Hand-over note after the visit to the kitting and service customer.

They want a wheeled robot that does a storeman's light handling: two arms with grippers, a camera head, and an upper body that rises and sinks. It fetches parts from totes and shelves beside people, who now spend half a shift walking.

**Where it works**
- Indoors and dry, on smooth floors with 1:12 ramps and 25 mm gaps at the lift doors.
- It passes a 700 mm doorway with its arms hanging, and a conveyor 1,650 mm above the floor.
- It turns round in a 900 mm aisle, and shifts sideways along a shelf without turning.
- It drives at 1.3 m/s or more on clear floor.
- The goods lift's loading plate allows 140 kg for the empty robot.

**What it handles**
- 3 kg in each hand, also at arm's length; parts up to 90 mm wide.
- Totes 100 mm above the floor, just ahead of its own base, up to shelves at 1,500 mm.
- Each elbow must be able to move out of the way while its hand stays still.
- Their other tools have the ISO 9409-1-31.5-4-M5 pattern and must fit in place of the grippers.

**Power and safety**
- 48 V, to suit their chargers, by lead or from a dock. Four hours at an average of 350 W.
- A two-channel emergency stop. Nothing may drop when power goes, or if one part of the lifting drive breaks.
- With the drives off, one person must be able to free a trapped colleague and push the robot away.
- No opening near moving parts that takes a finger.

**Our side**
150 robots a year. We are a small robot builder with our own machine shop. Hardened moulding tools are out at that number, and a few fitters build each robot by hand, so units must be testable on the bench.

## Design

**What the shelves and aisles ask**

1. **Load cases.** The worst arm case is 3 kg at the grip point, 672 mm from the shoulder: 3 × 9.81 × 0.672 = 20 N m. I estimate 5.5 kg of arm centred 0.32 m out, another 17 N m. So a shoulder holds about 37 N m. The worst base case is a 1:12 ramp with both loads. The robot comes out at about 131 kg, so that is 137 kg × 9.81 × 0.083 = 112 N.

**Moving sideways in a 900 mm aisle**

2. **Four steered wheels.** Two driven wheels with casters must turn, drive and turn back to shift along a shelf. Mecanum wheels move sideways, but on rollers of about 25 mm, which fall into a 25 mm gap. A 120 mm wheel drops only 1.3 mm there. So each corner gets a hub motor on a leg under a hollow steering actuator, with ±135° of travel.
   - Drive: 4 × 5 N m / 0.06 m = 333 N against 112 N.
   - Steering on the spot scrubs 36 mm of tyre: 0.8 × 336 N × 0.036 / 4 = 2.4 N m against 12 N m.
   - A capsule slip ring in each steering axis keeps the motor cable from twisting.
   - Below the shells the wheels would take a hand, so a fixed nylon drum of 142 mm stands round each. Its edge is 10 mm above the floor, since a 1:12 ramp rises 6 mm over the 71 mm from axle to edge, and a gap takes another 1.5 mm. A rubber lip leaves 6 mm.

3. **Weight low down.** The base is 460 × 640 mm, on an 8 mm steel chassis plate. The 19 kg battery hangs under it, between the axles, 40 to 139 mm above the floor. It slides out sideways behind a skirt. To last four hours when it is aged to 80% and keeps a tenth in reserve, it must hold 350 × 4 / (0.8 × 0.9) = 1,944 Wh. 48 V × 41 Ah = 1,968 Wh; 30 Ah would then last only 3.0 h. The bay clears the floor by 33 mm, of which a ramp's crest takes 9 mm.

**From tote to shelf under a 1,650 mm conveyor**

4. **A fixed column with the torso outside it.** To reach the totes the shoulder sinks to 525 mm. A telescopic column would then have 287 mm above the deck, and 650 mm of stroke in that height takes at least four nested sections. A fixed column needs one pair of rails and never exceeds 1,462 mm. The price is that the torso hangs ahead of it.
   - The spine is a 6063 extrusion with two 20 mm profile rails and four blocks.
   - Both arms stretched forward, with the shoulders at their peak torque, load the rails with about 2 × 70 + 324 N × 0.22 m = 211 N m. Over blocks 140 mm apart that is some 750 N a block.
   - Two 12 mm steel blades carry the torso through 17 mm slots. Brushes narrow the slots to 6.5 mm.

5. **A lift that survives a broken belt.** A belt lift would drop the torso if its belt failed. I use a 16 × 10 ball screw, driven 2:1 by a braked 400 W servo through a toothed belt. About 33 kg with loads needs 324 N × 10 mm / 2π = 0.52 N m at the screw. A second brake of 1.3 N m sits on the screw itself. The drive is rated at 1,300 N.

**An elbow that can step aside**

6. **Seven axes an arm.** With six, the hand's position and angle fix the elbow. The seventh frees it.

7. **Hollow strain-wave modules in three sizes.** A planetary actuator of 66 mm, as used for steering, gives 12 N m, a third of what a shoulder needs. A 100:1 strain-wave unit gives 36 N m in 62 mm. Each module has its own motor, brake, two encoders and drive board.

| Axis | Needs, N m (estimate) | Rated / peak, N m | Module, mm |
|---|---|---|---|
| Shoulder pitch, roll | 37 | 36 / 70 | 62 × 84 |
| Arm twist, elbow | 18.5 | 20 / 37 | 62 × 65 |
| Forearm twist, wrist bend | 6 | 7 / 11 | 42 × 57 |
| Wrist swing | 6 | 6.2 / 9.8 | 42 × 57, geared |

   The main brake holds 0.6 × 100 = 60 N m at the joint, the small one 8 N m.

8. **A slim wrist.** A module placed on the swing axis would stick out 80 mm to one side. It lies 68 mm higher, across the forearm, and drives through four hardened spur gears in an ear that ends 35 mm behind the wrist's centre. An encoder on the axis itself reads past the gears' play.

9. **Cast links.** Yoke, fork, upper arm, elbow link and forearm are A356 investment castings, 300 of each a year. They have thin curved walls round bored seats, which would be mostly chips if milled from solid. Most screws at the seams go in radially under sprung nylon bands.

**Hands and head**

10. **Parallel jaws.** One pinion drives two racks, so the pads stay parallel and open to 100 mm. The motor's 1.25 N m on a 5 mm radius is 250 N. I estimate that the guides leave 75 N at each pad: 2 × 75 × 0.4 = 60 N of grip against 29 N. The gripper slides off a tool adapter on the ISO flange after four screws.

11. **Head.** Two serial servos tilt it ±60° and turn it ±80°. The torso's notch widens behind the neck, for the head tilts back and turns there.

**Wires, stopping and letting go**

12. **Arm wires only twist.** Four loose wires run from board to board through the joints' hollow shafts, and through a hollow pivot at the wrist's swing axis, with plugs between them. Two energy chains beside the spine follow the carriage.

13. **Stop and release.** The button trips a two-channel relay. The drives ramp down, and after 1 s two contactors open and every brake of arms, grippers, lift and wheels closes. Three hold-to-run buttons on the rear housing release wheels, arms and lift from a separate 24 V converter. The lift's button alone would let up to 324 N down on whoever is caught below. So a T-handled key, clipped to the column's back, goes through an 8 mm hole in the column's top into the end of the ball screw. One hand holds the screw's 0.52 N m on it while the other presses the button, and the key then winds the torso up by 10 mm a turn. Before each new grip the button is let go, so that the brakes hold. The wheel brakes hold 4 × 2.5 / 0.06 = 167 N, enough for the ramp.

**Making**
- Turned: module housings, shafts, shoulder barrels; bearing seats are cut or ground in one holding.
- Milled: carriage, gear case, gripper bodies and fingers. Extruded, then milled: spine, wheel legs, tool brackets.
- Laser-cut and bent: base shells, skirts, battery tray, rear tray.
- Vacuum-formed ABS: both column covers from one plug, and the rear cover. These need draft, here 3°.
- Printed: torso shells and face in resin; neck, head shell, wheel guards, caps and bands in nylon.
- Bought: motors, reducers, brakes, bearings, rails, screw, servos, slip rings, battery, sensors, computers.

**Assembly**
1. Build and test each joint module on the bench.
2. Fit battery bay, wheels with their guards, nose and electrics to the chassis; add posts and deck.
3. Build the column complete and bolt it to the deck; close its covers.
4. Build the torso with shoulders and neck, bolt it to the blades, then fit chest and head.
5. Build the arms from the shoulder outward, closing the wire plugs on the way.
6. Fit rear housing, shells, battery and skirts. These come off the same way for service.

**Check against the brief**
- 700 mm doorway: met, 595 mm, and 650 mm with the grippers wide open.
- 1,650 mm height: met, 1,462 mm at every lift position.
- Turning in 900 mm: met, about 740 mm across the base's corners.
- 1.3 m/s: met, 1.5 m/s. Sideways it is held to 0.5 m/s.
- Sideways along a shelf: met, with the wheels steered to 90°. Free elbow: met, by the seventh axis.
- Ramp and gaps: met for force and drop. The wheels have no springs, so a ramp taken at an angle lifts one of them: to be tested.
- Totes and shelves: met. A grip 100 mm high and 100 mm ahead of the base is 520 mm from the lowered shoulder; the same distance ahead, the hands reach above 1,700 mm.
- 3 kg at arm's length: within peak torque, but about 1 N m over the continuous rating. Long holds need the brake or a bent elbow. Wrist swing has only some 0.2 N m to spare, arm twist and elbow 1.5 N m, all on estimated weights: the arm's pieces must be weighed and these torques worked out again before release. To be tested.
- 90 mm parts: met, 100 mm.
- Tool pattern: met for screws, dowel and pilot diameter. A tool's pilot may be only 2 mm high, since the wires pass above it, and it needs a hole for the dowel, which is fixed in the flange; their tools must be checked for both. One that fails needs an adapter plate, at some cost in reach.
- Units testable on the bench: met for the joint modules, each a complete drive with its own board. Gripper and steering actuators have their own drivers too; the lift's sits in the rear housing, so the column needs one on the bench.
- No hardened moulding tools: met, since the castings' wax dies and the covers' forming plugs can be aluminium.
- Beside people: not shown. From 1.5 m/s the wheel brakes alone take 1.5² × 137 / (2 × 167) = 0.92 m to stop the loaded robot. The lidars' stopping field and the arms' contact force have to be settled before release.
- Four hours: met by the sum, 1,968 × 0.8 × 0.9 / 350 = 4.05 h, with the battery aged to 80% and a tenth kept in reserve. Below 80% it is replaced. Charging by lead or dock: met, each inlet with its own fuse and diode.
- 140 kg: the pieces add up to about 131 kg, and a little more with rail clamp, tilt brake, bellows and cover bands. To be weighed.
- Stop and release: to be tested. Started on 24 V, the drives' firmware opens the brake and does nothing else. The arms' single button thus frees both loaded arms at once, with up to 37 N m at each shoulder, and one helper can't hold both: a separate release for each arm has to be worked out. Under the torso: met with key and button together, since a hand holds 324 N × 10 mm / 2π = 0.52 N m on the key's 90 mm handle. Pressed without the key, the button still lets up to 324 N down on whoever is caught, so a sign beside it must say that the key goes in first. A key left in the screw would whirl at 150 / 10 = 15 turns a second once the lift runs again, so it needs a spring under its handle that lifts it out of the screw when it is let go. The same button must open the rail clamp, but any weight on the clamp must wedge it shut, so that with a broken screw or nut only lifting frees it, not the button.
- Nothing may drop: partly missed. Brakes hold arms, grippers and lift without power, and the lift also with a broken belt. But the ball screw, its nut and its upper bearing have no second load path, and the neck servos have no brakes. If the belt breaks in motion, the motor suddenly runs without load; the lift's driver is set to take that for a break and close the screw's brake: to be tested. The carriage needs a spring-applied rail clamp that closes without power or when it sinks faster than the motor drives it, and the head's tilt servo a brake. The clamp's wedge, its room beside the blocks and its wiring have to be worked out, and a braked servo found that fits the neck. The model that follows has no separate release for each arm, rail clamp, tilt brake, bellows, cover bands, sign, key spring or adapter plate; all but the last hold up its release.
- Finger openings: missed at the elbows' folds, and behind the neck, where the notch is open for the head. Missed at the wrists: the 21 mm between forearm and wrist module shrink to about 4 mm as the wrist swings. Missed at the slots too: the brushes leave 6.5 mm, but bristles yield to a push, and 17 mm takes a finger. Met at the wheels: their guards leave 6 mm, and 10 mm with the lip pushed aside, where a test finger is 12 mm thick. The guards narrow the rear lidar's view to about 165° and leave the sides to the sonars: to be tested. Elbow folds, wrists and neck need bellows, and to make room for them the elbows and wrists must bend less and the head tilt back less, so the reach into totes must be checked again. The slots need cover bands that travel with the blades; how they turn back at the column's ends has to be worked out.

**Weak spots I accept**
- The narrow track: with both loads out to one side the robot tips at an estimated 10°, so arms stay in on ramps. The base controller enforces it: no driving with an arm out to the side, and no arm out on a slope.
- The small brake is only 8 mm long, and a supplier must confirm it.
- Wrist swing and bend reach ±91° singly but ±45° together. Joint ranges are software limits, except at the lift and the jaws, which have stops.

design.py (build123d, millimetres) builds the pieces and their assembly, and ends with product, the parts list, where each made piece names the folder of its shop programs. Part 1 of 6:

FILE: design.py
"""Wheeled dual-arm lift robot: four steered wheels, a lift column, two seven-axis arms with grippers, a camera head."""

import math
from bisect import bisect
from collections import defaultdict
from contextlib import contextmanager
from functools import cache
from itertools import accumulate, combinations
from typing import NamedTuple

from build123d import *


YEARLY = 150
SIDES = (1, -1)


def on_corners(u, v, middle=(0, 0)):
    return [(middle[0] + a * u, middle[1] + b * v) for a in SIDES for b in SIDES]


# Fasteners
PITCH = {2: 0.4, 2.5: 0.45, 3: 0.5, 4: 0.7, 5: 0.8, 6: 1, 8: 1.25, 12: 1.75}
CLEARANCE = {2: 2.2, 2.5: 2.7, 3: 3.4, 4: 4.5, 5: 5.5, 6: 6.6, 8: 9}
CAP_HEAD = {2: 3.8, 2.5: 4.5, 3: 5.5, 4: 7, 5: 8.5, 6: 10, 8: 13}  # ISO 4762
COUNTERBORE = {2: 4.2, 2.5: 4.8, 3: 6, 4: 8, 5: 9.5, 6: 11, 8: 14}
CAP_KEY = {2: 1.5, 2.5: 2, 3: 2.5, 4: 3, 5: 4, 6: 5, 8: 6}
SUNK_HEAD, SUNK_BELOW = 2.24, 0.2  # ISO 10642: head over shank, and how far it lies under the face
INSERT_LENGTH = {3: 5, 4: 6}
BEARINGS = {"688": (8, 16, 5, 10.6), "6802": (15, 24, 5, 17.9), "6001": (12, 28, 8, 17.1)}  # bore, outside, width, inner ring
PANEL_HOLE = 22
LEAD_IN, TIGHT, SLIP, BOND, BEARING_FIT = 0.3, 0.04, 0.04, 0.06, 0.006  # chamfer; press, slip and glued fits on the diameter; k5
SHAFT_FLAT, DOWEL_FIT, RUBBER_FIT, GROMMET_WALL = 0.5, 0.02, 0.3, 0.8  # depth of a driving flat; how much a dowel, or a rubber stem, is over the hole that holds it
PIN_PLAY = 0.03  # of a pressed dowel or pin in the piece that slides over it
ROTOR_FLAT = SHAFT_FLAT + 0.03  # milled deeper than the flats in the wave generator and brake disc that slide over it

# Main sizes
ARM_X, ARM_Y, SHOULDER_Z = 249, -120, 1165  # the shoulder's centre
UPPER_ARM, FOREARM = 247, 244
SEAM, WALL = 1, 3  # gap between links; wall of castings and shells
BAND_W, BAND_T = 8, 1
HUB_RADIAL = 7.5  # from a seam to the middle of the band beyond it

# Shoulder yoke, about the shoulder's centre
J1_SEAM = -83
YOKE_NECK_D, YOKE_BARREL_D = 70, 72
YOKE_FRONT, YOKE_REAR = -44, 45

# Shoulder fork, about the shoulder's centre. Rows: z, x0, x1, half depth, fullness
FORK_ROWS = [(-121, -44, 44, 44, 2), (-119, -46, 46, 46, 2), (-114, -47.5, 47.5, 47, 2), (-105, -49.5, 47.5, 47, 2.05), (-81, -54, 46, 48.5, 2.4),
             (-57, -58, 44.5, 51.5, 3.2), (-40, -61, 43, 55, 4.4), (-18, -78, 45, 57, 5.5), (10, -84, 46, 57, 5.5), (42, -84, 46, 57, 5.5)]
FORK_OUTLINE = [(-70, -130), (60, -130), (60, -48), (42.5, -42), (36, 10, 60), (27, 36, 28), (-36, 36, 60), (-68, 22, 26), (-68, -18, 20), (-60, -32), (-60, -38), (-70, -42)]
FORK_GAP, FORK_FACE, FORK_FLOOR = 46, 52, -40  # half widths inside and outside the cheeks
PAD_OUTLINE = [(-66, -2), (-62, 16), (-48, 29), (-20, 33), (8, 33), (26, 26), (32, 6), (33, -20), (28, -41), (8, -52), (-18, -51), (-44, -41), (-61, -23)]
PAD_RISE, PAD_EDGE = 8.5, 7

# Upper arm and elbow link, about the elbow's centre
J3_SEAM, UPPER_D, UPPER_BAND = 122, 88, 109.5
UPPER_ROWS = [(2, -41, 38.5, 26, 5), (16, -41, 39, 30.5, 4.6), (35, -42, 40, 35, 3.3), (50, -42.5, 41.5, 38.5, 2.6), (72, -43, 42.5, 42, 2.1),
              (98, -43.5, 43.5, 43.5, 2), (J3_SEAM, -44, 44, 44, 2)]
ELBOW_D, ELBOW_OUT, ELBOW_IN, ELBOW_BAND, ELBOW_BAND_TOP, ELBOW_BLEND = 70, 40, -41.5, 8.5, 13, 8
SCOOP_RIDGE, SCOOP_LAND, UPPER_SCOOP, LOWER_SCOOP = 36.5, 1.5, 41, 48
J5_SEAM, FOREARM_D = -124, 66
ELBOW_ROWS = [(J5_SEAM + SEAM / 2, -33, 33, 33, 2), (-80, -33, 33, 33, 2), (-62, -33, 33, 33, 2), (-48, -33.5, 33, 33, 2.2), (-30, -37.5, 33, 32, 3),
              (-16, -40, 33, 30.5, 4.5), (-2, -40, 33, 26, 5)]
ELBOW_CAP_D, ELBOW_CAP_T, ELBOW_MOUTH_D = 54, 1.5, 48

# Forearm, about the wrist's centre
HUB_FLANGE_T = 2.5  # the bright ring between the forearm's bands
FOREARM_TOP, FOREARM_END = FOREARM + J5_SEAM - SEAM / 2 - HUB_FLANGE_T - 0.1, 42
FOREARM_ROWS = [(-14, -33, 33, 34.5, 2.6), (20, -33, 33, 35, 2.6), (42, -33, 33, 41, 2.9), (56, -33, 33, 44, 3.4), (72, -33, 33, 44.5, 3.5), (88, -33, 33, 42, 2.9),
                (100, -33, 33, 36.5, 2.2), (FOREARM + J5_SEAM - HUB_RADIAL - BAND_W / 2, -33, 33, 33, 2)]
FOREARM_FRONT, EAR_GAP, GEAR_CASE_BACK = -41, 23, 35
EAR_OUTLINE = [(9, -9, 8.9), (9, 8, 40), (14, 38, 19), (40, 47)]

# Neck and head, about the neck's pitch axis
NECK_Z, NECK_TOP, POST_D, POST_TOP = 1268, 58, 60, 76
NECK_ROWS = [(-32, -24, 24, 3, 5), (-31, -27.5, 27.5, 8, 5), (-28, -31, 31, 15.5, 5.5), (-22, -33, 33, 23, 6), (-12, -34, 34, 29.5, 6), (0, -34, 34, 32, 6),
             (20, -33, 33, 31, 3.8), (45, -31, 31, 30.5, 2.3), (NECK_TOP, -30, 30, 30, 2)]
HEAD_W, HEAD_H, HEAD_FLOOR = 166, 89, 77
HEAD_FRONT, HEAD_SPLIT, HEAD_BACK, HEAD_EDGE, FACE_EDGE = -45, -40, 46, 10, 4
EYE_X, EYE_Z, EYE_D = 30, 114, 35
VISOR = [(0, 102, 3), (20, 89, 22), (60, 89, 24), (60, 139, 24)]
BROW_W, BROW_H, BROW_Z = 59, 15, 150.5

# Torso: corners of its right half, about the shoulder's axis
TORSO_EDGE, TORSO_SPLIT, TORSO_BACK = 7, -22, 160
TORSO_CORNERS = [(86, -85, 49), (86, -85, -91), (175, -15, 46), (175, -15, -40), (88, -30, -154), (150, -12, 88), (62, -12, 132),
                 (175, 30, 46), (175, 30, -40), (150, 25, 88), (62, 12, 132), (100, TORSO_BACK, 76), (112, TORSO_BACK, 40), (112, TORSO_BACK, -70), (88, TORSO_BACK, -154)]
POCKET_END, POCKET_H, NOTCH_W, NOTCH_FLOOR, RIM_BLEND = 64, 79, 76, 69, 3
NOTCH_FLARE, NOTCH_REAR_W = 30, 150  # behind the neck the notch widens for the head, which tilts back and turns

# Column
DECK_TOP = 238
COLUMN_W, COLUMN_Y, COLUMN_DEPTH = 234, 140, 160
FLARE_R, FLARE_START = 150, 375
COLUMN_TOP, COLUMN_CROWN, COLUMN_CORNER, COLUMN_EDGE = 1412, 1427, 20, 8
DRAFT, FORMED_WALL, TRIM_GAP = 3, 3, 0.3
SLOT_X, SLOT_W, SLOT_BOTTOM, SLOT_TOP = 20, 17, 368, 1250
STRIP_X, STRIP_Z, STRIP_L, STRIP_DEPTH = 100, 593, 158, 14

# Rear housing
PACK_OUTLINE = [(80, 1028, 60), (182, 1061, 10), (182, 1378, 10), (70, 1419, 60)]
PACK_FRONT, PACK_DEPTH, PACK_EDGE = 224, 88, 9

# Joint modules. Each lies along z, from its output face at z = 0 to its cap; its wires enter on the -x side.
class Module(NamedTuple):
    name: str
    family: str  # modules of one family share shield, brake, encoders, board and cap
    d: float
    gear: float  # length of the reducer
    web: float
    stack: float
    turns: float  # overhang of the winding
    motor_d: float
    motor_bore: float
    bearing: str
    shaft_bore: float
    tube_d: float
    out_d: float
    out_screws: tuple  # count, circle, first angle, thread
    case_screws: tuple
    cap_screws: tuple
    radial_angles: tuple
    dowel: tuple  # diameter, length
    brake: float
    nest: float  # how far the encoder rings lie inside the brake
    board: float
    cap: float

    shaft_d = property(lambda m: BEARINGS[m.bearing][0])
    bearing_d = property(lambda m: BEARINGS[m.bearing][1])
    pilot_d = property(lambda m: m.out_d + 4)
    web_end = property(lambda m: m.gear + m.web)
    stack_start = property(lambda m: m.web_end + m.turns + 0.5)
    stack_end = property(lambda m: m.stack_start + m.stack)
    spigot = property(lambda m: 1.5 if m.main else 1)
    housing_end = property(lambda m: m.stack_end + m.turns + 0.5 + m.spigot)
    front_bearing = property(lambda m: m.stack_start - (1 if m.main else 2) - BEARING_W)
    rear_bearing = property(lambda m: m.stack_end + 0.5)
    floor = property(lambda m: m.housing_end - m.spigot + SHIELD_WEB)  # of the shield, under the brake
    rings = property(lambda m: m.floor + m.brake - m.nest)
    board_z = property(lambda m: m.rings + 4)
    end = property(lambda m: m.board_z + m.board + m.cap)
    room_d = property(lambda m: m.motor_d - 1)
    board_d = property(lambda m: m.d - 2.2)
    cap_bore = property(lambda m: m.board_d + 0.1)
    main = property(lambda m: m.family == "Main")
    lead = property(lambda m: 3.5 if m.main else 2.5)


LARGE = Module("Large", "Main", 62, 36, 2, 13, 2.5, 50, 30, "6802", 11.5, 10, 44, (6, 32, 30, 4), (12, 54, 15, 3), (3, 55, 0, 2.5), (30, 90, 150, 210, 270, 330), (4, 12), 14, 0.5, 1.6, 5.9)
MEDIUM = LARGE._replace(name="Medium", gear=22, stack=8, case_screws=(6, 54, 0, 3))
SMALL = Module("Small", "Small", 42, 19, 10, 7, 1.5, 34, 20, "688", 5.6, 5, 26, (4, 14, 45, 2.5), (4, 36, 45, 2), (3, 38, 90, 2), (0, 90, 180, 270), (2, 8), 8, 2.5, 1, 4.5)
RATIO = 100  # strain wave reducers: Large is of size 17 with a long cup, Medium with a short one; Small is of size 11
OUTPUT_PROUD, OUTPUT_PILOT, OUTPUT_RING, OUTPUT_THREAD = 2, 1, 13, 7.5  # output over the case; its depth in a link; end of the crossed-roller bearing
CASE_RADIAL, HOUSING_RADIAL, CASE_HEADS = 9.5, 36.5, 8  # where radial screws and the heads of the case screws lie
FLANGE_D, FLANGE_T, GEAR_PILOT_D = 44, 1.5, 8  # the small reducer's stop collar, and the recess in its output
BEARING_W, WASHER_T, SHIELD_WEB = 5, 0.5, 2
BRAKE_D, BRAKE_SCREWS, BEARING_BOSS_D = 48, (3, 38, 15, 3), 28  # both bearings lie inside the winding's overhang, which leaves the brake its length
COIL_BORE, COIL_DEPTH = 19, 3  # the small brake's coil lies round the rear bearing
TUBE_BUSH_WALL, TUBE_BUSH_PROUD = 0.5, 1
CAP_SKIRT, TUBE_STOP, SEAT_LEAD_IN, LEAD_ANGLE = 2, 3, 0.5, -45
WIRE_HOLE, SMALL_WIRE_HOLE = 10, 3.6
HUB_T, HUB_D = 12, {"Large": 62, "Small": 56}
HUB_WEB = {"Large": 6, "Small": 4}
TRUNNION_Z, TRUNNION_D, TRUNNION_DEPTH, TRUNNION_SEAT = 25, 6, 7, 20.3  # the wrist's swing axis crosses its module here
TONGUE_W, TONGUE_FLOOR, RIBBON_HOLE = 6, 17.5, 2.5

# Inside the arm
BARREL_START, BARREL_FLANGE_D, BARREL_FLANGE_T, BARREL_CIRCLE, BARREL_PILOT = 50, 106, 8, 94, 60
BARREL_ROOT_D, BARREL_FLARE_END = 84, 100
YOKE_SCREWS = ELBOW_SCREWS = (30, 90, 270, 330)
SUPPORT_SEAT_D, SUPPORT_LIP = LARGE.bearing_d - 0.01, YOKE_REAR - 1.5  # N7
CHEEK_HOLE, CHEEK_WIRE_AT = 14, (-8, -44.5)
PIVOT_D, PIVOT_FLANGE_D, PIVOT_FLANGE_T, PIVOT_SCREWS, PILOT_DEPTH = 20, 42, 3, (3, 32, 90, 4), 2
PILOT_COLLAR, PULL_DOWEL = (21, 23.5, 1.5), (LARGE.dowel[0] - SLIP, 16, 2.5)  # neck, collar and the height of each; diameter, length and thread
CHEEK_GROOVE, ROLL_CLOCK = (6, 2.5), 30  # the roll module's output is turned so that two screws straddle the groove
LINK_WALL, FORK_RECESS_D, RIB_W, RIB_LEDGE_D, WIRE_WAY, YOKE_GROOVE = 5, 82, 9, 54, 8, (5, 3)
UPPER_ROOM = [(24, -38, 35.5, 28.5, 3), (35, -38.5, 37, 32, 2.7), (50, -39, 38.5, 35.5, 2.3), (72, -40, 39.5, 39, 2.04), (98, -40.5, 40.5, 40.5, 2), (J3_SEAM + 2, -41, 41, 41, 2)]
SKIN_T = 2  # printed caps

# Wrist, about its centre
PLUG_Z, PLUG_D = 10, 7
WRIST_TEETH, IDLER_TEETH, GEAR_MODULE = 28, 20, 1
BACKLASH = 0.03  # off each tooth: 0.06 in a mesh takes 0.08 of run-out and centre error. The axis's own encoder reads past the train's 0.7 degrees of play
CASE_SEAT, GUARD_T, GUARD_HOLES, GUARD_DOWEL_HOLE = EAR_GAP - 0.5, 1, (17, 28), 3.1  # the forearm's face for the gear guard
CASE_FRONT = CASE_SEAT + GUARD_T
GEAR_FRONT, GEAR_W, JOURNAL_D = CASE_FRONT + 0.3, 6, 10
IDLER_BORE, IDLER_PIN_D, IDLER_L = 12, 8, 8  # a needle bearing HK0808
IDLER_TIP_D, IDLER_SHANK_D, IDLER_BOSS_D, IDLER_RELIEF = 5, 11, 15, 0.5
IDLER_Z = [(WRIST_TEETH + IDLER_TEETH) * GEAR_MODULE / 2 + k * IDLER_TEETH * GEAR_MODULE for k in (0, 1)]
J6_Z = sum(IDLER_Z)
GEAR_CASE_OUTLINE = [(16.7, -16.7, 16.6), (16.7, 7, 16), (12.8, 15, 16), (12.8, 41, 12), (29, 43.5, 3), (29, 98, 12)]
GEAR_CASE_SCREWS, GEAR_CASE_DOWELS, GEAR_CASE_STEP = [(-23, 49), (23, 49), (-21, 90), (21, 90)], [(-25, 79), (25, 79)], 31.3
J6_SCREWS, BUSH_L, EAR_CHANNEL, CAP_ROOM = (90, 270, 180), 5, 4.5, 4
FOREARM_WAY, WAY_HEIGHT, TOP_SCREW_SEAT = 14, 5, 10.5  # the wires' way over the swing module, and the screw above it
SWING_RING_D, SWING_HEAD = 14, (9, 6, 1.5)  # the swing axis has its own encoder, behind the gears
BRACKET_OUT, BRACKET_TOP, BRACKET_BOTTOM, BRACKET_BEND = 31, -36, -43, (2, 8)
TRUNNION_BORE, TRUNNION_LINER, BRACKET_WIRE_HOLE = 4, 7.5, 6
TOOL_CIRCLE, TOOL_PILOT_D, TOOL_DOWEL_D = 31.5, 20, 5  # ISO 9409-1-31.5-4-M5
TOOL_RECESS, GROOVE = 4.5, 3
WIRE_COVER_W, WIRE_COVER_T, WIRE_COVER_SCREWS = 20, 2.4, [(5.5, -22), (-5.5, -22)]
TOOL_SOCKET_D, TOOL_SOCKET_TOP, TOOL_PLUG_D, TOOL_PLUG_L = 11, -44, 7, 6

# Gripper, about the wrist's centre
ROOT_D, ROOT_TOP, ROOT_BOTTOM, ROOT_NECK_D, ROOT_RADIAL, ROOT_CLOCK = 48, -45, -84, 45, -50, 20
ROOT_BORE, ROOT_FLOOR, ROOT_SCREWS, ADAPTER_BOTTOM, ADAPTER_HEADS = 43, -81, on_corners(11, 13), -54, 5.5
BODY_OUTLINE = [(18, -128, 1), (40, -103, 3), (40, -88, 3), (31, -76, 2), (26, ROOT_BOTTOM, 5)]
BODY_PANEL = [(16, -128), (13, -96)]
BODY_HALF, PANEL_RISE, BODY_SLOT, BODY_ROOF = 17.5, 0.6, 8.3, -89
FINGER_HALF, FINGER_TIP, FINGER_FACE, FINGER_SCREW_X = 8, -213, 16.5, 29.5
FINGER_OUTLINE = [(21.5, BODY_ROOF - 0.5, 1), (37, BODY_ROOF - 0.5, 2), (40.5, -118, 80), (40.5, -155, 110), (18.5, FINGER_TIP, 0.6), (FINGER_FACE, FINGER_TIP), (FINGER_FACE, -112, 2), (21.5, -107, 4)]
FINGER_WINDOWS = [[(20.3, -141.5, 3), (37.3, -141.5, 3), (37.3, -119, 20), (35.8, -109.5, 1.5), (20.3, -124, 2)],
                  [(20.3, -145.5, 3), (20.3, -188, 1.5), (24.5, -188, 1.5), (37.2, -154, 20), (37.2, -145.5, 3)]]
GRIP_PAD_T, GRIP_PAD_L, TOOL_POINT = 1.5, 84, -181
GRIP_RANGE = [GRIP_PAD_T - FINGER_FACE, 35]  # of each jaw: the pads meet, or stand 100 apart
PINION_TEETH, RACK_MODULE, RACK_BACKLASH, RACK_GAPS = 20, 0.5, 0.04, range(-24, 12)
PINION_R, RACK_PITCH = PINION_TEETH * RACK_MODULE / 2, math.pi * RACK_MODULE
RACK_Z, RACK_L, RACK_NECK, RACK_HEAD, RACK_SHOULDER, RACK_BACK, RACK_PLAY = -99, 80, 8, 12, 10.3, 12.8, 0.06  # a T that slides in the body
STOP_PIN_D, STOP_GROOVE = 3, 1.2
ACTUATOR_H, ACTUATOR_PILOT, ACTUATOR_SHAFT, ACTUATOR_SCREW_X = 26.5, 12, 5, 12

# Inside the torso, about the shoulder's axis
FRAME_W, FRAME_H, FRAME_WALL, FRAME_FRONT = 2 * BARREL_START, 120, 10, -56
FRAME_SCREWS, FRAME_WIRE_HOLE, FRAME_NECK_HOLE = [*on_corners(45, 35), (0, 55), (0, -55)], (0, 125), (80, 30)
BACK_PLATE_OUTLINE, BACK_PLATE_T = [(80, -135, 10), (109, -80, 20), (109, 120, 18), (NOTCH_REAR_W / 2, 120, 5), (NOTCH_REAR_W / 2, NOTCH_FLOOR, 11)], 10
SHELL_SCREWS, SHELL_JOINTS, BOSS_D = [(82, -70), (82, 45)], [(128, 47.5), (128, -47.5)], 11
LINING_START, SHELL_LUG = 104, 8
BOARD_L, BOARD_W, BOARD_T, BOARD_HOLES, BOARD_SPACER, TORSO_BOARD_Y = 100, 80, 1.6, on_corners(45, 35), 6, 50
INLET_X, INLET_Y, OUTLET_X, OUTLET_Y, CAN_X, CAN_Y = -42, 8, (-22, -5, 13, 30), 31, 42, (-21, -7, 7, 21)  # the distribution board's terminals (plus at INLET_Y, minus opposite) and sockets
FUSE_PEGS, FUSE_PEG_D = [(x, side * 15) for side in SIDES for x in OUTLET_X], 2.4  # in the middle of each blade fuse's holder

# Neck and head, about the neck's pitch axis
SERVO_BODY, SERVO_AXIS, HORN_D, HORN_H = (51, 21.4, 33), 11, 20, 7
SERVO_SCREWS, HORN_SCREWS = on_corners(8, 7.5, (22, 0)), (4, 14, 45, 2.5)
SERVO_HOLE, SERVO_COUNTERBORE = 2.9, 5.3  # ISO 273 medium, with room for the head in a printed wall
NECK_FORK_GAP, NECK_FORK_T, NECK_FORK_W, NECK_FORK_BASE, NECK_FORK_R, NECK_FORK_SCREWS = 35, 7, 40, 8, 13, on_corners(20, 11)
SPIGOT_D, SPIGOT_TOP, POST_ROOF, POST_SCREWS, NECK_WIRE_R, NECK_WIRE_D, NECK_GROMMET = 54, 68, 5, (60, 120), 19, 8, (8.5, 7)
FACE_BOSS_END, WINDOW_T = -34, 2
FACE_SCREW_X, STEREO_SCREW_X, DEPTH_SCREW_X = 70, 50, 35

# Lift
PLATE_T, SPINE_TOP = 12, 1300
SPINE_HALF, SPINE_FRONT, SPINE_REAR, SPINE_WALL, SPINE_LAND, RECESS_HALF, RECESS_FLOOR = 86, 112, 182, 6, 10, 34, 133
SPINE_PORTS, FOOT_SCREWS = on_corners(76, 25, (0, 147)), on_corners(76, 49, (0, 147))
RAIL_SHOULDER, FOOT_SEAT, HEAD_DOWELS = 1.5, 0.5, [(25, 138), (-25, 138)]  # depths of the milled seats
RAIL_X, RAIL_START, RAIL_L, RAIL_PITCH, RAIL_W, RAIL_H = 56, 380, 900, 60, 20, 17.5  # 20 mm profile rail
BLOCK_Z, BLOCK_W, BLOCK_L, BLOCK_H, BLOCK_SCREWS = (1085, 1225), 44, 77.5, 30, on_corners(16, 18)
CARRIAGE_OUTLINE = [(80, 1040, 5), (80, 1120, 5), (107, 1130, 5), (107, 1185, 5), (80, 1195, 5), (80, 1270, 5)]
BLADE_T, BLADE_BOTTOM, BLADE_TOP, BLADE_BOLTS, BLADE_DOWELS = 12, 1040, 1210, (1052, 1068, 1135, 1195), (1095, 1184)
CABLE_SLOT, SLEEVE_T = (9, 22), 1  # in each blade; a USB plug or a ring lug passes its sleeve
SCREW_Y, SCREW_D, SCREW_LEAD, SCREW_JOURNAL = 108, 16, 10, 12
NUT_Z, NUT_D, NUT_BLOCK_H, NUT_SCREWS, NUT_BLOCK_SCREWS = 1075, 28, 40, (4, 38, 45, 5), (1083, 1107)
SCREW_FOOT_Z, SCREW_FOOT_H, SCREW_FOOT_SCREWS = 355, 25, [(23, 367), (-23, 367)]
BUFFER_D, BUFFER_H, BUFFER_Y, LIFT_FRONT = 16, 20, 77, 68  # LIFT_FRONT: of screw foot and head plate
LIFT_RANGE = [-640, 10]
SUPPORT_D, SUPPORT_T, SUPPORT_PILOT, SUPPORT_SCREWS, LOCKNUT_H = 36, 20, 7, (4, 44, 45, 4), 8  # pilot, bolt circle and shaft end of FK12
MOTOR_Y, MOTOR_W, MOTOR_L, MOTOR_PILOT, MOTOR_SHAFT, MOTOR_SHAFT_L, MOTOR_SCREWS = 217, 60, 135, 50, 14, 30, (4, 70, 45, 5)
PULLEY_TEETH, BELT_PITCH, BELT_W, PULLEY_Z = (36, 18), 5, 15, 1317  # HTD 5M
PULLEY_BORES, PULLEY_HUBS, HUB_L = (10, MOTOR_SHAFT), (26, 30), 10
KEYS, KEY_L = ((3, 1.8), (5, 3)), 20  # DIN 6885: width, and depth in the shaft
SCREW_END = PULLEY_Z + BELT_W + HUB_L + 8
LIFT_KEY, LIFT_KEY_DEPTH, LIFT_KEY_HOLE, LIFT_KEY_Z = 5, 8, 8, 850  # it turns the ball screw by hand, through a hole in the column's top
SCREW_BRAKE_D, SCREW_BRAKE_H, SCREW_BRAKE_SCREWS, BRAKE_JOURNAL = 48, 24, (4, 41, 45, 3), 10
SIDE_HOLE_Y, BRACKET_Z, BRACKET_PITCH, COVER_SCREW_Y = 147, (400, 1270), 12, 14
SWITCH_Z, SWITCH_GAP = (489, 1196), 0.6  # the carriage's wing trips them 5 before the buffers
CHAIN_W, CHAIN_H, CHAIN_WALL, CHAIN_R = 14.2, 12, 2.1, 38  # an energy chain on each side of the spine, 10 x 10 inside
CHAIN_X, CHAIN_BIGHT, CHAIN_ENDS, CHAIN_END_L, ANGLE_T = 102, 800, (1140, 850), 20, 3
CLAMP_EYE, CLAMP_SCREW, CLAMP_FOOT, CLAMP_W, CLAMP_X, CLAMP_Z, CLAMP_BORE = 6, 14, 3, 10, 75, 920, 7.5  # strain relief at both its ends
BRUSH_T, BRUSH_HOLDER, BRUSH_GAP, BRUSH_TAPER = 1.5, 7, 6.5, 12  # two brushes narrow each slot to less than a finger
BACKING_W, BACKING_T, BACKING_GAP, BACKING_SCREW_X, BACKING_SCREW_Z = 20, 10, 3, 5, (360, 1306)  # a steel bar behind the ribbon between the slots

# Top camera
MAST_W, MAST_TOP, MAST_T, MAST_SCREWS = 48, 1462, 3, on_corners(14, 9.5, (0, 1447))
MAST_FEET, MAST_ARCH = [(50, 122), (-50, 122)], 1345
TOP_CAMERA = (78, 26, 1433, 1460)

# Inside the rear housing
PACK_SPACERS, PACK_SCREW_Z, PACK_SCREW_Y, TRAY_T, TRAY_FLANGE = on_corners(50, 87, (0, 1183)), (1165, 1354), 15, 3, 24
PACK_WINDOW = (40, 1150, 1345)
PACK_UNITS = {"Computer": (-114, 1290, 110, 110, 70), "USB hub": (-104, 1195, 90, 30, 18), "Lift driver": (114, 1310, 110, 70, 32),
              "Ethernet switch": (109, 1215, 100, 60, 25), "Arm controller": (109, 1122, 100, 70, 28)}  # x, z, width, height, depth
UNIT_SCREW_X, STOP_Z, RESET_Z, GASKET_T, FAN_AT, FAN_W = (72, 106), 1330, 1265, 1, (-110, 1190), 60
UNIT_PLUG_X, UNIT_PLUG_H = 47, 20  # right-angle plugs, whose cables leave rearward beside the lift motor
RELEASE_X, RELEASE_Z = (-42, 0, 42), 1085  # the buttons that open the brakes of wheels, arms and lift

# Base
BASE_W, BASE_L, BASE_CHAMFER, BASE_RADII = 460, 640, 47, (28, 13)
SKIRT_BOTTOM, SHELL_BOTTOM, BAND_BOTTOM, DECK_BOTTOM = 35, 140, 212, 218
SHELL_T, SKIRT_T, BAND_DEPTH = 3, 2, 10
DECK_NOTCH = (12, 6, 2)  # width, length and depth, in the middle of the front edge
NOSE_W, NOSE_BOTTOM, RECESS_W, RECESS_Z, LIDAR_SLOT = 144, 60, 126, (66, 148), (112, 128)
SONAR_Z, SONAR_D, SONAR_PITCH, SONAR_CORNER_X = 159, 13, 24, 209.5
SONAR_SIDE_Y = 162
CONTACT_X, SOCKET_Z = 19, 90
WHEEL_X, WHEEL_Y, WHEEL_D, TYRE_W, HUB_CAP = 143, 225, 120, 52, (90, 44)
LEG_IN, LEG_T, LEG_W, LEG_BOTTOM, LEG_TOP, AXLE_END = -39, 10, 48, 44, 134, -55
WHEEL_GUARD_D, WHEEL_GUARD_BOTTOM, WHEEL_GUARD_LUG, WHEEL_GUARD_SCREWS = 142, 10, 6, (158, -20, 45, 110)  # circle and angles
GUARD_LIP = (2, 6, 22)  # thickness, lower and upper edge

# Inside the base
CHASSIS_Z, CHASSIS_T = 142, 8
POSTS, DECK_POST_D, DECK_HEADS = on_corners(159, 290) + on_corners(159, 135), 22, 6
DECK_POCKETS, DECK_POCKET_DEPTH, DECK_WIRE_HOLES = [(15, 185, -268, -152), (15, 182, -122, 55), (105, 190, 200, 268)], 12, [(103, 172), (-103, 172)]
SHELL_SCREW_Y, SHELL_SCREW_X = (40, 230), 100
STEER_D, STEER_FLANGE_D, STEER_TOP, STEER_OUT_D, STEER_SPIGOT, STEER_SCREWS, LEG_SCREWS = 66, 90, 204, 44, 22, (4, 78, 45, 5), (4, 34, 45, 5)
STEER_BORE, SPIGOT_L, LEG_GROOVE, LEG_CLAMP_Z = (19, 23), 1.5, (6, 8), 102  # the output's bore at its spigot and above; width and depth of the cable's groove
SLIP_RING_D, SLIP_RING_L, SLIP_RING_HEAD, SLIP_RING_ROTOR, SLIP_RING_SCREWS = 22, 42, (44, 2.5, 10), (8, 9), (3, 36, 0, 3)  # flange diameter, its thickness and the head's height
BAY_HALF_L, BAY_HALF_W, BAY_FLANGE, BAY_SCREWS, SKIRT_SCREWS = 150, 224, 174, on_corners(50, 164) + on_corners(205, 164), on_corners(210, 90)
BATTERY_SIZE, BATTERY_SCREW, BATTERY_HANDLE, CHASSIS_WINDOW, CHASSIS_BRIDGE = (390, 290, 99), (40, 125), (30, 120, 14), (330, 210), 60
SOCKET_AT, SOCKET_SIZE, PLUG_SIZE, SOCKET_SCREW = (-80, 98), (20, 36, 24), (12, 28, 16), 25  # the battery's blind-mate pair: (y, z); length, width, height
STOP_ENDS, STOP_TOP, STOP_SCREWS = (-140, -20), 125, [(213, -125), (213, -35)]
GUIDE_X, GUIDE_Z, GUIDE_SIZE, GUIDE_RAMP, GUIDE_SCREW_X = (-135, 125), 100, (140, 3.5, 30), 25, 35  # two pads keep the battery within 0.5 of the tray's rear wall
PLUG_LEAD_IN, STOP_WINDOW = 1.5, 3
BASE_UNITS = {"Wheel driver": (120, 70, 32), "Base controller": (84, 56, 25), "Contactor": (40, 36, 52), "Converter": (56, 42, 32), "Fuse holder": (44, 20, 22),
              "Converter fuse": (30, 16, 20), "Charge diode": (30, 30, 22), "Precharge unit": (40, 26, 22), "Safety relay": (70, 45, 36),
              "Dock diode": (30, 30, 22), "Release converter": (56, 42, 32), "Release relay": (30, 30, 28)}  # length, width, height
BASE_UNIT_PLACES = [("Wheel driver", 0, -160, 0), ("Wheel driver", 0, 160, 180), ("Base controller", 0, -240, 0), ("Contactor", -200, 84, 90), ("Contactor", -200, 10, 90),
                    ("Converter", -90, 0, 0), ("Fuse holder", 200, -22, 90), ("Converter fuse", 0, 0, 0), ("Charge diode", 200, 70, 90), ("Precharge unit", -200, -64, 90), ("Safety relay", 90, 0, 0),
                    ("Dock diode", 188, -120, 90), ("Release converter", 105, -146, 90), ("Release relay", 112, 146, 0)]
BASE_BOARD_Y, MAIN_SWITCH_AT, BIG_WIRE_HOLE, CHASSIS_WIRE_HOLES = 238, (85, 183), 22, [(208, 28), (62, -205), (-62, -205), (-62, 212)]
LIDAR_Y, LIDAR_D, LIDAR_HEAD_D, NOSE_BACK, NOSE_SCREWS, CONTACT_Y = -278, 38, 32, -240, [(61, -250), (-61, -250)], -248
NOSE_HOLLOW = [(34, -300), (48, -300), (60, -288), (60, -281), (68, -281), (68, -243), (53, -243), (53, -264), (34, -264)]

# Cables. One with several cores (supply and return, CAN, USB) is drawn as its sheath
BEND = 3.1  # radius over diameter
POWER_D, HUB_CABLE_D, FEED_D, SMALL_FEED_D, SIGNAL_D, SENSOR_D, LEAD_D, PHASE_D, THIN_D = 6, 5, 4.5, 3, 2.2, 1.8, 1.2, 1.1, 0.6
TORSO_FEED_D, BUS_D, WRIST_BUS_D, CAN_D = 3.6, 1.5, 1.1, 0.8  # single wires of 2.5, 0.82, 0.34 and 0.13 mm2, the arms' in thin-walled ETFE
BUS_PLUG, WRIST_PLUG, PLUG_CONTACT = (14, 6, 20), (9, 3.6, 16), 5  # keyed in-line pairs; their contacts go into the housings once the wires are through the hollow axes
YOKE_PLUG_X, FORK_PLUG_Z, UPPER_PLUG_AT, ELBOW_WIRE_AT, ELBOW_PLUG_AT, FOREARM_PLUG_Z = -54, -68, (16.5, 0, 59.5), (-26, 0, -45), (-13, 0, -51.7), 101
BEHIND_CAP, OVER_MODULE = GEAR_FRONT - SMALL.end - 1.5, J6_Z + (SMALL.d + WAY_HEIGHT) / 2
ENCODER_PLUG, WRIST_LOOP, ENCODER_LOOP = (7, 3, 12), (2.8, 13, 3, 95.2), (5.4, 17, 4.5, 99)  # loops in the forearm's top: x of their lanes and corners, y and z of their plugs
MAIN_PLUGS = {"J1": (-16, 0, 270), "J2": (0, -17, 180), "J3": (14.25, -2.5, 0), "J4": (-14.75, -12, 270)}  # where the leads meet the board: to the cap, to the tube, motor, brake
SMALL_PLUGS = {"J1": (-4.75, -7.25, 90), "J2": (-8.5, 5.25, 270), "J3": (12, 0, 90), "J4": (2, -14.5, 0), "J5": (-7.75, 10.5, 0)}  # J5: the swing axis's encoder
CABLE_Z, RISER_Y, WINDOW_Z, PACK_WIRE_Y = 208, 200, 1157, 274  # over the base's units, behind the spine, under the lift motor and behind it
POWER_LANES, CAN_LANE, HEAD_LANES = [(0, 1.85), (0, -1.85)], (2.4, 0), [(1.3, 1.3), (-1.3, 1.3), (0, -0.1)]  # places in the chains and sleeves

# ---------------------------------------------------------------- features
X, Y, Z, ORIGIN = Vector(1, 0, 0), Vector(0, 1, 0), Vector(0, 0, 1), Vector(0, 0, 0)
ADD, CUT, KEEP = Mode.ADD, Mode.SUBTRACT, Mode.INTERSECT
FAR = 400


def sin(angle):
    return math.sin(math.radians(angle))


def cos(angle):
    return math.cos(math.radians(angle))


def tan(angle):
    return math.tan(math.radians(angle))


def frame(origin, z=Z, x=None):
    return Location(Plane(origin, x_dir=x, z_dir=z))


def on_circle(count, d, first=0):
    return [(d / 2 * cos(first + 360 * k / count), d / 2 * sin(first + 360 * k / count)) for k in range(count)]


def mirrored(half):
    """A whole outline from its right half."""
    return [*half, *((-p[0], *p[1:]) for p in reversed(half) if p[0])]


def outline(corners):
    """A sketch through corners (u, v) or (u, v, radius)."""
    points, runs = [Vector(*c[:2]) for c in corners], []
    for k, (p, c) in enumerate(zip(points, corners)):
        back, on = (points[k - 1] - p).normalized(), (points[(k + 1) % len(points)] - p).normalized()
        radius, half = c[2] if len(c) > 2 else 0, back.get_angle(on) / 2
        runs.append([p + back * (radius / tan(half)), p + (back + on).normalized() * (radius / sin(half) - radius), p + on * (radius / tan(half))] if radius else [p])
    edges = []
    for run, after in zip(runs, runs[1:] + runs[:1]):
        edges += [Edge.make_three_point_arc(*run)] if len(run) == 3 else []
        edges += [Edge.make_line(run[-1], after[0])] if (after[0] - run[-1]).length > 1e-6 else []
    return Face(Wire(edges))


def rectangle(u0, u1, v0, v1, radius=0):
    return outline([(u0, v0, radius), (u1, v0, radius), (u1, v1, radius), (u0, v1, radius)])


def disc(d, at=(0, 0)):
    return Face(Wire.make_circle(d / 2, Plane((*at, 0))))


def curve(points):
    """A sketch with a smooth closed outline."""
    return Face(Wire([Edge.make_spline([Vector(*p) for p in points], periodic=True)]))


def plane_at(axis, level):
    """Sketch planes: across x they show (y, z), across y (x, z), across z (x, y)."""
    return {"x": Plane.YZ.offset(level), "y": Plane.XZ.offset(-level), "z": Plane.XY.offset(level)}[axis]


def pad(sketch, axis, start, end, mode=ADD):
    """Extrudes a sketch, or several, along an axis."""
    faces = [plane_at(axis, start) * f for f in (sketch if isinstance(sketch, list) else [sketch])]
    extrude(faces, abs(end - start), dir={"x": X, "y": Y, "z": Z}[axis] * math.copysign(1, end - start), mode=mode)


def block(x0, x1, y0, y1, z0, z1, mode=ADD):
    pad(rectangle(x0, x1, y0, y1), "z", z0, z1, mode)


def turn(profile, axis="z", at=ORIGIN, mode=ADD):
    """Revolves a profile of (radius, height) about an axis through a point."""
    along, across = {"x": (X, Y), "y": (Y, X), "z": (Z, X)}[axis]
    revolve(Plane(at, x_dir=across, z_dir=across.cross(along)) * outline(profile), Axis(at, along), mode=mode)
    BuildPart._get_context().profile = profile


def stepped(start, outside, inside=(), edge=LEAD_IN):
    """A profile from diameters, each given with the height at which it ends; outer corners get a lead-in."""
    def side(steps):
        return [(d / 2, z) for (d, end), begin in zip(steps, [start, *(s[1] for s in steps)]) for z in (begin, end)]
    points = side(outside) + side(inside or [(0, outside[-1][1])])[::-1]
    sense, profile = math.copysign(1, outside[-1][1] - start), []
    for k, p in enumerate(points):
        back, on = Vector(*points[k - 1]) - Vector(*p), Vector(*points[(k + 1) % len(points)]) - Vector(*p)
        broken = edge and p[0] and on.cross(back).Z * sense > 0 and min(back.length, on.length) > 2.5 * edge
        profile += [tuple(Vector(*p) + v.normalized() * edge)[:2] for v in (back, on)] if broken else [p]
    return profile


def flowing(rows, step=8):
    """A smooth solid along z through rows (z, x0, x1, half depth, fullness); fullness 2 is an ellipse, 6 nearly square."""
    spans = [math.hypot(b[0] - a[0], max(abs(v - u) for u, v in zip(a[1:4], b[1:4]))) for a, b in zip(rows, rows[1:])]
    rates = [[(v - u) / h for u, v in zip(a, b)] for a, b, h in zip(rows, rows[1:], spans)]
    slopes = [rates[0], *([2 * p * q / (p + q) if p * q > 0 else 0 for p, q in zip(a, b)] for a, b in zip(rates, rates[1:])), rates[-1]]
    marks, count, sections = [0, *accumulate(spans)], max(round(sum(spans) / step), 3), []
    for i in range(count + 1):
        k = min(bisect(marks, i * marks[-1] / count) - 1, len(spans) - 1)
        t, h = (i * marks[-1] / count - marks[k]) / spans[k], spans[k]
        z, x0, x1, depth, n = ((1 + 2 * t) * (1 - t) ** 2 * a + t * (1 - t) ** 2 * h * p + t * t * (3 - 2 * t) * b + t * t * (t - 1) * h * q
                               for a, b, p, q in zip(rows[k], rows[k + 1], slopes[k], slopes[k + 1]))
        ring = [(u, v, (abs(u) ** n + abs(v) ** n) ** (-1 / n)) for u, v in on_circle(32, 2, 45)]
        points = [Vector((x0 + x1) / 2 + (x1 - x0) / 2 * u * r, depth * v * r, z) for u, v, r in ring]
        sections.append(Wire([Edge.make_spline(points, periodic=True, parameters=list(range(33)))]))
    return Solid.make_loft(sections)


def beside(corners, distance):
    """An open path moved to its left."""
    points = [Vector(*c[:2]) for c in corners]
    lefts = [Z.cross((b - a).normalized()) for a, b in zip(points, points[1:])]
    return [tuple(p + (m + n) * (distance / (1 + m.dot(n))))[:2] for p, m, n in zip(points, [lefts[0], *lefts], [*lefts, lefts[-1]])]


def turns_left(a, b, c):
    return (b[0] - a[0]) * (c[1] - b[1]) > (b[1] - a[1]) * (c[0] - b[0])


def fold(path, t, axis, start, end):
    """Bent sheet: it lies left of the path, whose corners are (u, v, inner radius)."""
    near, far = [path[0]], beside(path, t)
    for k in range(1, len(path) - 1):
        outside = turns_left(*path[k - 1:k + 2])
        near.append((*path[k][:2], path[k][2] + t * outside))
        far[k] = (*far[k], path[k][2] + t * (not outside))
    pad(outline([*near, path[-1], *far[::-1]]), axis, start, end)
    BuildPart._get_context().profile = (path, t, axis)


def solid(feature, *sizes, **more):
    with BuildPart() as p:
        feature(*sizes, **more)
    return p.part


class Bore(NamedTuple):
    """A drilled hole, from the face at which the drill enters."""
    at: Vector
    along: Vector
    d: float
    depth: float
    through: bool = False
    tap: float = 0
    sink: float = 0
    head: float = 0
    head_depth: float = 0
    ream: bool = False


def spot(axis, level, p):
    return Vector({"x": (level, p[0], p[1]), "y": (p[0], level, p[1]), "z": (p[0], p[1], level)}[axis])


def into(face, level, points):
    """Places (point, way in) on a flat face: "+z" is one that looks up."""
    way = {"x": X, "y": Y, "z": Z}[face[1]] * (-1 if face[0] == "+" else 1)
    return [(spot(face[1], level, p), way) for p in points]


def radial(axis, level, d, angles):
    """Places (point, way in) round a cylinder."""
    return [(spot(axis, level, (d / 2 * cos(a), d / 2 * sin(a))), spot(axis, 0, (-cos(a), -sin(a)))) for a in angles]


def deeper(places, depth):
    return [(p + way * depth, way) for p, way in places]


def plain(places, d, depth, through=True, ream=False):
    return [Bore(p, way, d, depth, through, ream=ream) for p, way in places]


def tapped(places, m, depth, through=False):
    return [Bore(p, way, round(m - PITCH[m], 1 if m > 3 else 2), depth, through, tap=m) for p, way in places]


def clear(places, m, depth, head_depth=0):
    return [Bore(p, way, CLEARANCE[m], depth, True, head=COUNTERBORE[m] if head_depth else 0, head_depth=head_depth) for p, way in places]


def sunk(places, m, depth):
    return [Bore(p, way, CLEARANCE[m], depth, True, sink=SUNK_HEAD * m + 2 * SUNK_BELOW) for p, way in places]


def for_inserts(places, m, glued=False):
    """Inserts are melted into nylon, and glued into resin."""
    return plain(places, m + (1.2 if glued else 1), INSERT_LENGTH[m] + 2, through=False)


def drill(*lists):
    """Cuts holes. Threads stand at their major diameter; a blind one ends in its tap drill."""
    builder, cutters = BuildPart._get_context(), []
    builder.undrilled = getattr(builder, "undrilled", builder.part)
    builder.bores = getattr(builder, "bores", []) + [b for bores in lists for b in bores]
    for b in (b for bores in lists for b in bores):
        r = (b.tap or b.d) / 2
        mouth = [(b.sink / 2 + 0.5, -0.5), (r, b.sink / 2 - r)] if b.sink else [(b.head / 2, -1), (b.head / 2, b.head_depth), (r, b.head_depth)] if b.head else [(r, -0.5)]
        end = b.depth + (3 * PITCH[b.tap] if b.tap and not b.through else 0)
        foot = [(r, end), (0, end)] if b.through else [*([(r, b.depth), (b.d / 2, b.depth)] if b.tap else []), (b.d / 2, end), (0, end + b.d / 2 * tan(31))]
        cutters.append(frame(b.at, b.along) * Solid.revolve(Plane.XZ * outline([(0, mouth[0][1]), *mouth, *foot]), 360, Axis.Z))
    add(cutters, mode=CUT)


def done(builder):
    """The piece, with what the shop's programs take from it: its holes, its shape without them, its turned profile."""
    part = builder.part
    part.bores, part.undrilled, part.profile = getattr(builder, "bores", []), getattr(builder, "undrilled", part), getattr(builder, "profile", None)
    return part


def threads(part):
    return [{"male": False, "d": b.tap, "pitch": PITCH[b.tap], "from": b.at, "to": b.at + b.along * b.depth} for b in part.bores if b.tap]


# ---------------------------------------------------------------- standard parts
def hexagon(across):
    return outline(on_circle(6, across / cos(30)))

@cache
def make_screw(standard, m, length):
    with BuildPart() as p:
        tip = [(0, -length), (0.38 * m, -length), (m / 2, 0.12 * m - length)]
        if standard == "ISO4762":
            r, top, key = CAP_HEAD[m] / 2, m, CAP_KEY[m]
            turn([*tip, (m / 2, 0), (r, 0), (r, 0.9 * m), (r - 0.08 * m, m), (0, m)])
        elif standard == "ISO7380":
            r, top, key = 0.95 * m, 0.55 * m, CAP_KEY[m] - 0.5
            turn([*tip, (m / 2, 0), (r, 0), (r, 0.08 * m), (0.86 * m, 0.22 * m), (0.4 * m, top), (0, top)])
        elif standard == "ISO4026":
            top, key = 0, m / 2
            turn([*tip, (m / 2, 0), (0, 0)])
        else:
            r, top, key = SUNK_HEAD * m / 2, 0, CAP_KEY[m] - 0.5
            turn([*tip, (m / 2, m / 2 - r), (r, 0), (0, 0)])
        pad(hexagon(key), "z", top, top - 0.4 * m, CUT)
    return done(p)


@cache
def make_ring(outer, inner, start, end):
    """Dowels, inserts, washers, bushes and spacers."""
    with BuildPart() as p:
        turn(stepped(start, [(outer, end)], [(inner, end)] if inner else (), edge=0))
    return done(p)


def make_grommet(d, length):
    return make_ring(d + RUBBER_FIT, d - 2 * GROMMET_WALL, -length, 0)


@cache
def make_nut(m, across, height, collar=0):
    with BuildPart() as p:
        pad(hexagon(across), "z", 0, height)
        if collar:
            turn([(0, height), (0.47 * across, height), (0.4 * across, height + collar), (0, height + collar)])
        pad(disc(m), "z", 0, height + collar, CUT)
    return done(p)


@cache
def make_panel_unit(head_d, head_h, depth):
    """A button, switch or socket for a 22 mm hole; the panel's face is at z = 0."""
    with BuildPart() as p:
        cap = [(PANEL_HOLE + 8, 3), (PANEL_HOLE - 2, head_h / 2)] if head_h > 3 else []
        turn(stepped(-depth, [(PANEL_HOLE - 3, -14), (PANEL_HOLE, 0), *cap, (head_d, head_h)], edge=1))
    return done(p)


@cache
def make_inline_plug(width, height, length):
    """Plug and socket, latched together; the wires run along z."""
    with BuildPart() as p:
        pad(rectangle(-width / 2, width / 2, -height / 2, height / 2, 0.8), "z", -length / 2, length / 10)
        pad(rectangle(0.5 - width / 2, width / 2 - 0.5, 0.3 - height / 2, height / 2 - 0.3, 0.5), "z", length / 10, length / 2)
    return done(p)


@cache
def make_bearing_ring(number, outer):
    bore, d, width, inner = BEARINGS[number]
    with BuildPart() as p:
        land, track = d - (inner - bore), lambda play: [(inner + play, 0.4 * width + play / 4), (inner - 0.8 + play, 0.6 * width - play / 4)]
        if outer:
            turn(stepped(0, [(d, width)], [(land, 0.3), *track(0.06), (inner + 0.06, width - 0.3), (land, width)], edge=0))
        else:
            turn(stepped(0, [*track(0), (inner, width)], [(bore, width)], edge=0))
    return done(p)


# ---------------------------------------------------------------- the skin: outer shapes from which castings, shells and covers are cut
def band_groove(d, level, axis):
    turn(stepped(level - BAND_W / 2, [(d + 6, level + BAND_W / 2)], [(d - 2 * BAND_T, level + BAND_W / 2)], edge=0), axis, mode=CUT)


def scoop(angle, up, shift=0):
    """The relief in which the other half of the elbow folds, seen from the side."""
    ridge, run = SCOOP_RIDGE + shift, 50
    return outline([(y, up * z) for y, z in mirrored([(run, -run), (run, ridge + (run - SCOOP_LAND) * tan(angle)), (SCOOP_LAND, ridge)])])


def blend_into_barrel(link):
    """Rounds the crease where a limb meets the elbow's barrel."""
    edges_of = lambda *kinds: {edge for face in link.faces() if face.geom_type in kinds for edge in face.edges()}
    limb, barrel = edges_of(GeomType.BSPLINE), edges_of(GeomType.CYLINDER, GeomType.TORUS, GeomType.REVOLUTION)
    fillet([edge for edge in link.edges() if edge in limb & barrel], ELBOW_BLEND)


@cache
def yoke_skin():
    with BuildPart() as p:
        pad(disc(YOKE_BARREL_D), "y", YOKE_FRONT, YOKE_REAR)
        pad(disc(YOKE_NECK_D), "x", J1_SEAM + SEAM / 2, 0)
        band_groove(YOKE_NECK_D, J1_SEAM + HUB_RADIAL, "x")
    return p.part


@cache
def fork_skin():
    with BuildPart() as p:
        add(flowing(FORK_ROWS, 7))
        pad(outline(FORK_OUTLINE), "y", -FORK_FACE, FORK_FACE, KEEP)
    return p.part


@cache
def upper_arm_skin():
    with BuildPart() as p:
        add(flowing(UPPER_ROWS))
        turn([(0, -5), (ELBOW_D / 2, -5), (ELBOW_D / 2, ELBOW_OUT, 6), (0, ELBOW_OUT)], "x")
        pad(scoop(UPPER_SCOOP, 1), "x", SEAM / 2, -UPPER_D, CUT)
        blend_into_barrel(p)
        band_groove(UPPER_D - 0.4, UPPER_BAND, "z")
        add(elbow_band_room(), mode=CUT)
    return p.part


@cache
def elbow_band_room(play=0):
    with BuildPart() as p:
        start, end = ELBOW_BAND - BAND_W / 2 + play, ELBOW_BAND + BAND_W / 2 - play
        turn(stepped(start, [(ELBOW_D + (0 if play else 6), end)], [(ELBOW_D - 2 * BAND_T + play, end)], edge=0), "x")
        block(-FAR, FAR, -FAR, FAR, ELBOW_BAND_TOP - play, FAR, CUT)
    return p.part


@cache
def elbow_link_skin():
    with BuildPart() as p:
        add(flowing(ELBOW_ROWS))
        turn([(0, 5), (ELBOW_D / 2, 5), (ELBOW_D / 2, ELBOW_IN, 7), (0, ELBOW_IN)], "x")
        pad(scoop(LOWER_SCOOP, -1), "x", -SEAM / 2, FOREARM_D, CUT)
        blend_into_barrel(p)
        band_groove(FOREARM_D, J5_SEAM + CASE_RADIAL - OUTPUT_PROUD + SEAM / 2, "z")
    return p.part


@cache
def forearm_skin():
    with BuildPart() as p:
        add(flowing(FOREARM_ROWS, 6))
        pad(disc(FOREARM_D - 2 * BAND_T), "z", FOREARM_ROWS[-1][0], FOREARM_TOP)
        pad(outline(mirrored([*EAR_OUTLINE, (EAR_OUTLINE[-1][0], FAR)])), "y", FOREARM_FRONT, FAR, KEEP)
        block(-FAR, FAR, -EAR_GAP, FAR, -FAR, FOREARM_END, CUT)
    return p.part


def facets(corners):
    """The planes (outward normal, distance) that bound these corners."""
    points, planes = [Vector(c) for c in corners], []
    for a, b, c in combinations(points, 3):
        if (normal := (b - a).cross(c - a)).length > 1:
            for n in (normal.normalized(), -normal.normalized()):
                if all((q - a).dot(n) < 1e-6 for q in points) and all(n.dot(m) < 1 - 1e-9 for m, _ in planes):
                    planes.append((n, a.dot(n)))
    return planes


@cache
def torso_skin(wall=0):
    """A faceted body with rounded creases; with a wall, the room inside it."""
    core = Solid.make_box(2 * FAR, 2 * FAR, 2 * FAR, Plane((-FAR, -FAR, -FAR)))
    for normal, distance in facets(mirrored(TORSO_CORNERS)):
        core = core.split(Plane(normal * (distance - TORSO_EDGE), z_dir=normal), keep=Keep.BOTTOM)
    return core.offset_3d([], TORSO_EDGE - wall, kind=Kind.ARC)


def head_outline(inset=0):
    return rectangle(inset - HEAD_W / 2, HEAD_W / 2 - inset, HEAD_FLOOR + inset, HEAD_FLOOR + HEAD_H - inset, HEAD_H / 2 - inset - 0.5)


@cache
def head_skin(wall=0):
    with BuildPart() as p:
        pad(head_outline(wall), "y", HEAD_FRONT + wall, HEAD_BACK - wall)
        fillet(p.faces().sort_by(Axis.Y)[-1].edges(), HEAD_EDGE - wall)
        fillet(p.faces().sort_by(Axis.Y)[0].edges(), FACE_EDGE - wall)
    return p.part


def column_outline(inset, crown):
    """The column from the front; it runs on below the deck, where the covers are trimmed."""
    half, turn_to = COLUMN_W / 2 - inset, 67
    radius, corner = FLARE_R + inset, COLUMN_CORNER + (crown - COLUMN_TOP) * 0.8 - inset
    knee = FLARE_START - radius * tan(turn_to / 2)
    toe = (half + (knee - DECK_TOP + 12) * tan(turn_to), DECK_TOP - 12)
    return outline(mirrored([(toe[0], toe[1] - 20, 12), (*toe, 12), (half, knee, radius), (half, COLUMN_TOP + 6 - inset, corner), (0, crown - inset, 400)]))


def formed(rim, face, depth, edge):
    """A thermoformed tub from its rim at y = 0 to its face at y = depth."""
    tub = Solid.make_loft([(plane_at("y", y) * f).outer_wire() for y, f in ((0, rim), (depth, face))], ruled=True)
    return tub.fillet(edge, tub.faces().sort_by(Axis.Y)[0 if depth < 0 else -1].edges())


@cache
def column_skin(wall=0):
    depth = COLUMN_DEPTH / 2 - wall
    return formed(column_outline(wall, COLUMN_CROWN), column_outline(wall + depth * tan(DRAFT), COLUMN_TOP + 8), -depth, COLUMN_EDGE - wall)


def inset_outline(corners, inset):
    """A convex outline moved inward."""
    points, moved = [Vector(*c[:2]) for c in corners], []
    for k, (p, c) in enumerate(zip(points, corners)):
        back, on = (points[k - 1] - p).normalized(), (points[(k + 1) % len(points)] - p).normalized()
        moved.append((*tuple(p + (back + on).normalized() * (inset / sin(back.get_angle(on) / 2)))[:2], max(c[2] - inset, 0)))
    return moved


@cache
def pack_skin(wall=0):
    corners, depth = mirrored(PACK_OUTLINE), PACK_DEPTH - wall
    face = [(u, v, r + depth * tan(DRAFT)) for u, v, r in inset_outline(corners, wall + depth * tan(DRAFT))]
    return formed(outline(inset_outline(corners, wall)), outline(face), depth, PACK_EDGE - wall)


# ---------------------------------------------------------------- joint modules
def bolts(pattern, face, level):
    return into(face, level, on_circle(*pattern[:3]))


def dowel_place(m, face, level):
    return into(face, level, [(-m.out_screws[1] / 2, 0)])


def placed(place, places):
    return [(point(place, p), way(place, v)) for p, v in places]


def output_holes(m, place, thickness, head_depth=0):
    """The holes by which a link is bolted and dowelled to a module's output; place is the module's, in the link's own axes."""
    seat = placed(place, bolts(m.out_screws, "-z", -thickness))
    return clear(seat, m.out_screws[3], thickness, head_depth) + plain(placed(place, dowel_place(m, "-z", -thickness)), m.dowel[0] + PIN_PLAY, thickness, ream=True)


def case_holes(m):
    return clear(bolts(m.case_screws, "-z", OUTPUT_PROUD), m.case_screws[3], m.gear - OUTPUT_PROUD, CASE_HEADS - OUTPUT_PROUD)


def race(m, grow):
    r = m.out_d / 2 + grow
    return [(r, 6), (r + 1.5, 7.5), (r, 9)]


@cache
def make_output_bearing(m):
    """Outer ring of the reducer's crossed-roller bearing, with its lip seal."""
    with BuildPart() as p:
        r, out, collar = m.out_d / 2 + 0.05, (m.d - SLIP) / 2, OUTPUT_PROUD + FLANGE_T
        rim = [(out, collar), (FLANGE_D / 2, collar), (FLANGE_D / 2, OUTPUT_PROUD)] if m is SMALL else [(out, OUTPUT_PROUD + LEAD_IN), (out - LEAD_IN, OUTPUT_PROUD)]
        turn([(r, OUTPUT_PROUD), *race(m, 0.05), (r, OUTPUT_RING), (out - LEAD_IN, OUTPUT_RING), (out, OUTPUT_RING - LEAD_IN), *rim])
        drill(case_holes(m), tapped(radial("z", CASE_RADIAL, m.d, m.radial_angles), 3, 5.8 if m is SMALL else 6, through=True) if m is not MEDIUM else [])
    return done(p)


@cache
def make_circular_spline(m):
    with BuildPart() as p:
        turn(stepped(OUTPUT_RING, [(m.d - SLIP, m.gear)], [(m.out_d - 0.8, m.gear - 2), (m.pilot_d, m.gear)]))
        drill(case_holes(m))
    return done(p)


@cache
def make_flexspline(m):
    """The cup, with the bearing's inner ring, which is the output flange."""
    with BuildPart() as p:
        r, hub, rim = m.out_d / 2, 10, m.gear - 2.2
        seat, passage = (m.tube_d + BOND) / 2, (m.tube_d - 1) / 2
        recess, depth = {"Large": (PIVOT_D, PILOT_DEPTH + 0.2), "Medium": (m.tube_d, LEAD_IN), "Small": (GEAR_PILOT_D, 1.5)}[m.name]
        bore = [(seat + LEAD_IN, hub), (seat, hub - LEAD_IN), (seat, TUBE_STOP), (passage, TUBE_STOP), (passage, depth), (recess / 2, depth), (recess / 2, 0)]
        turn([(r - 0.3, 0), (r, 0.3), *race(m, 0), (r, hub), (r - 0.5, hub), (r - 0.5, rim), (r - 1.1, rim), (r - 1.1, hub), *bore])
        drill(tapped(bolts(m.out_screws, "-z", 0), m.out_screws[3], OUTPUT_THREAD, through=True), plain(dowel_place(m, "-z", 0), m.dowel[0] - DOWEL_FIT, m.dowel[1] / 2))
    return done(p)
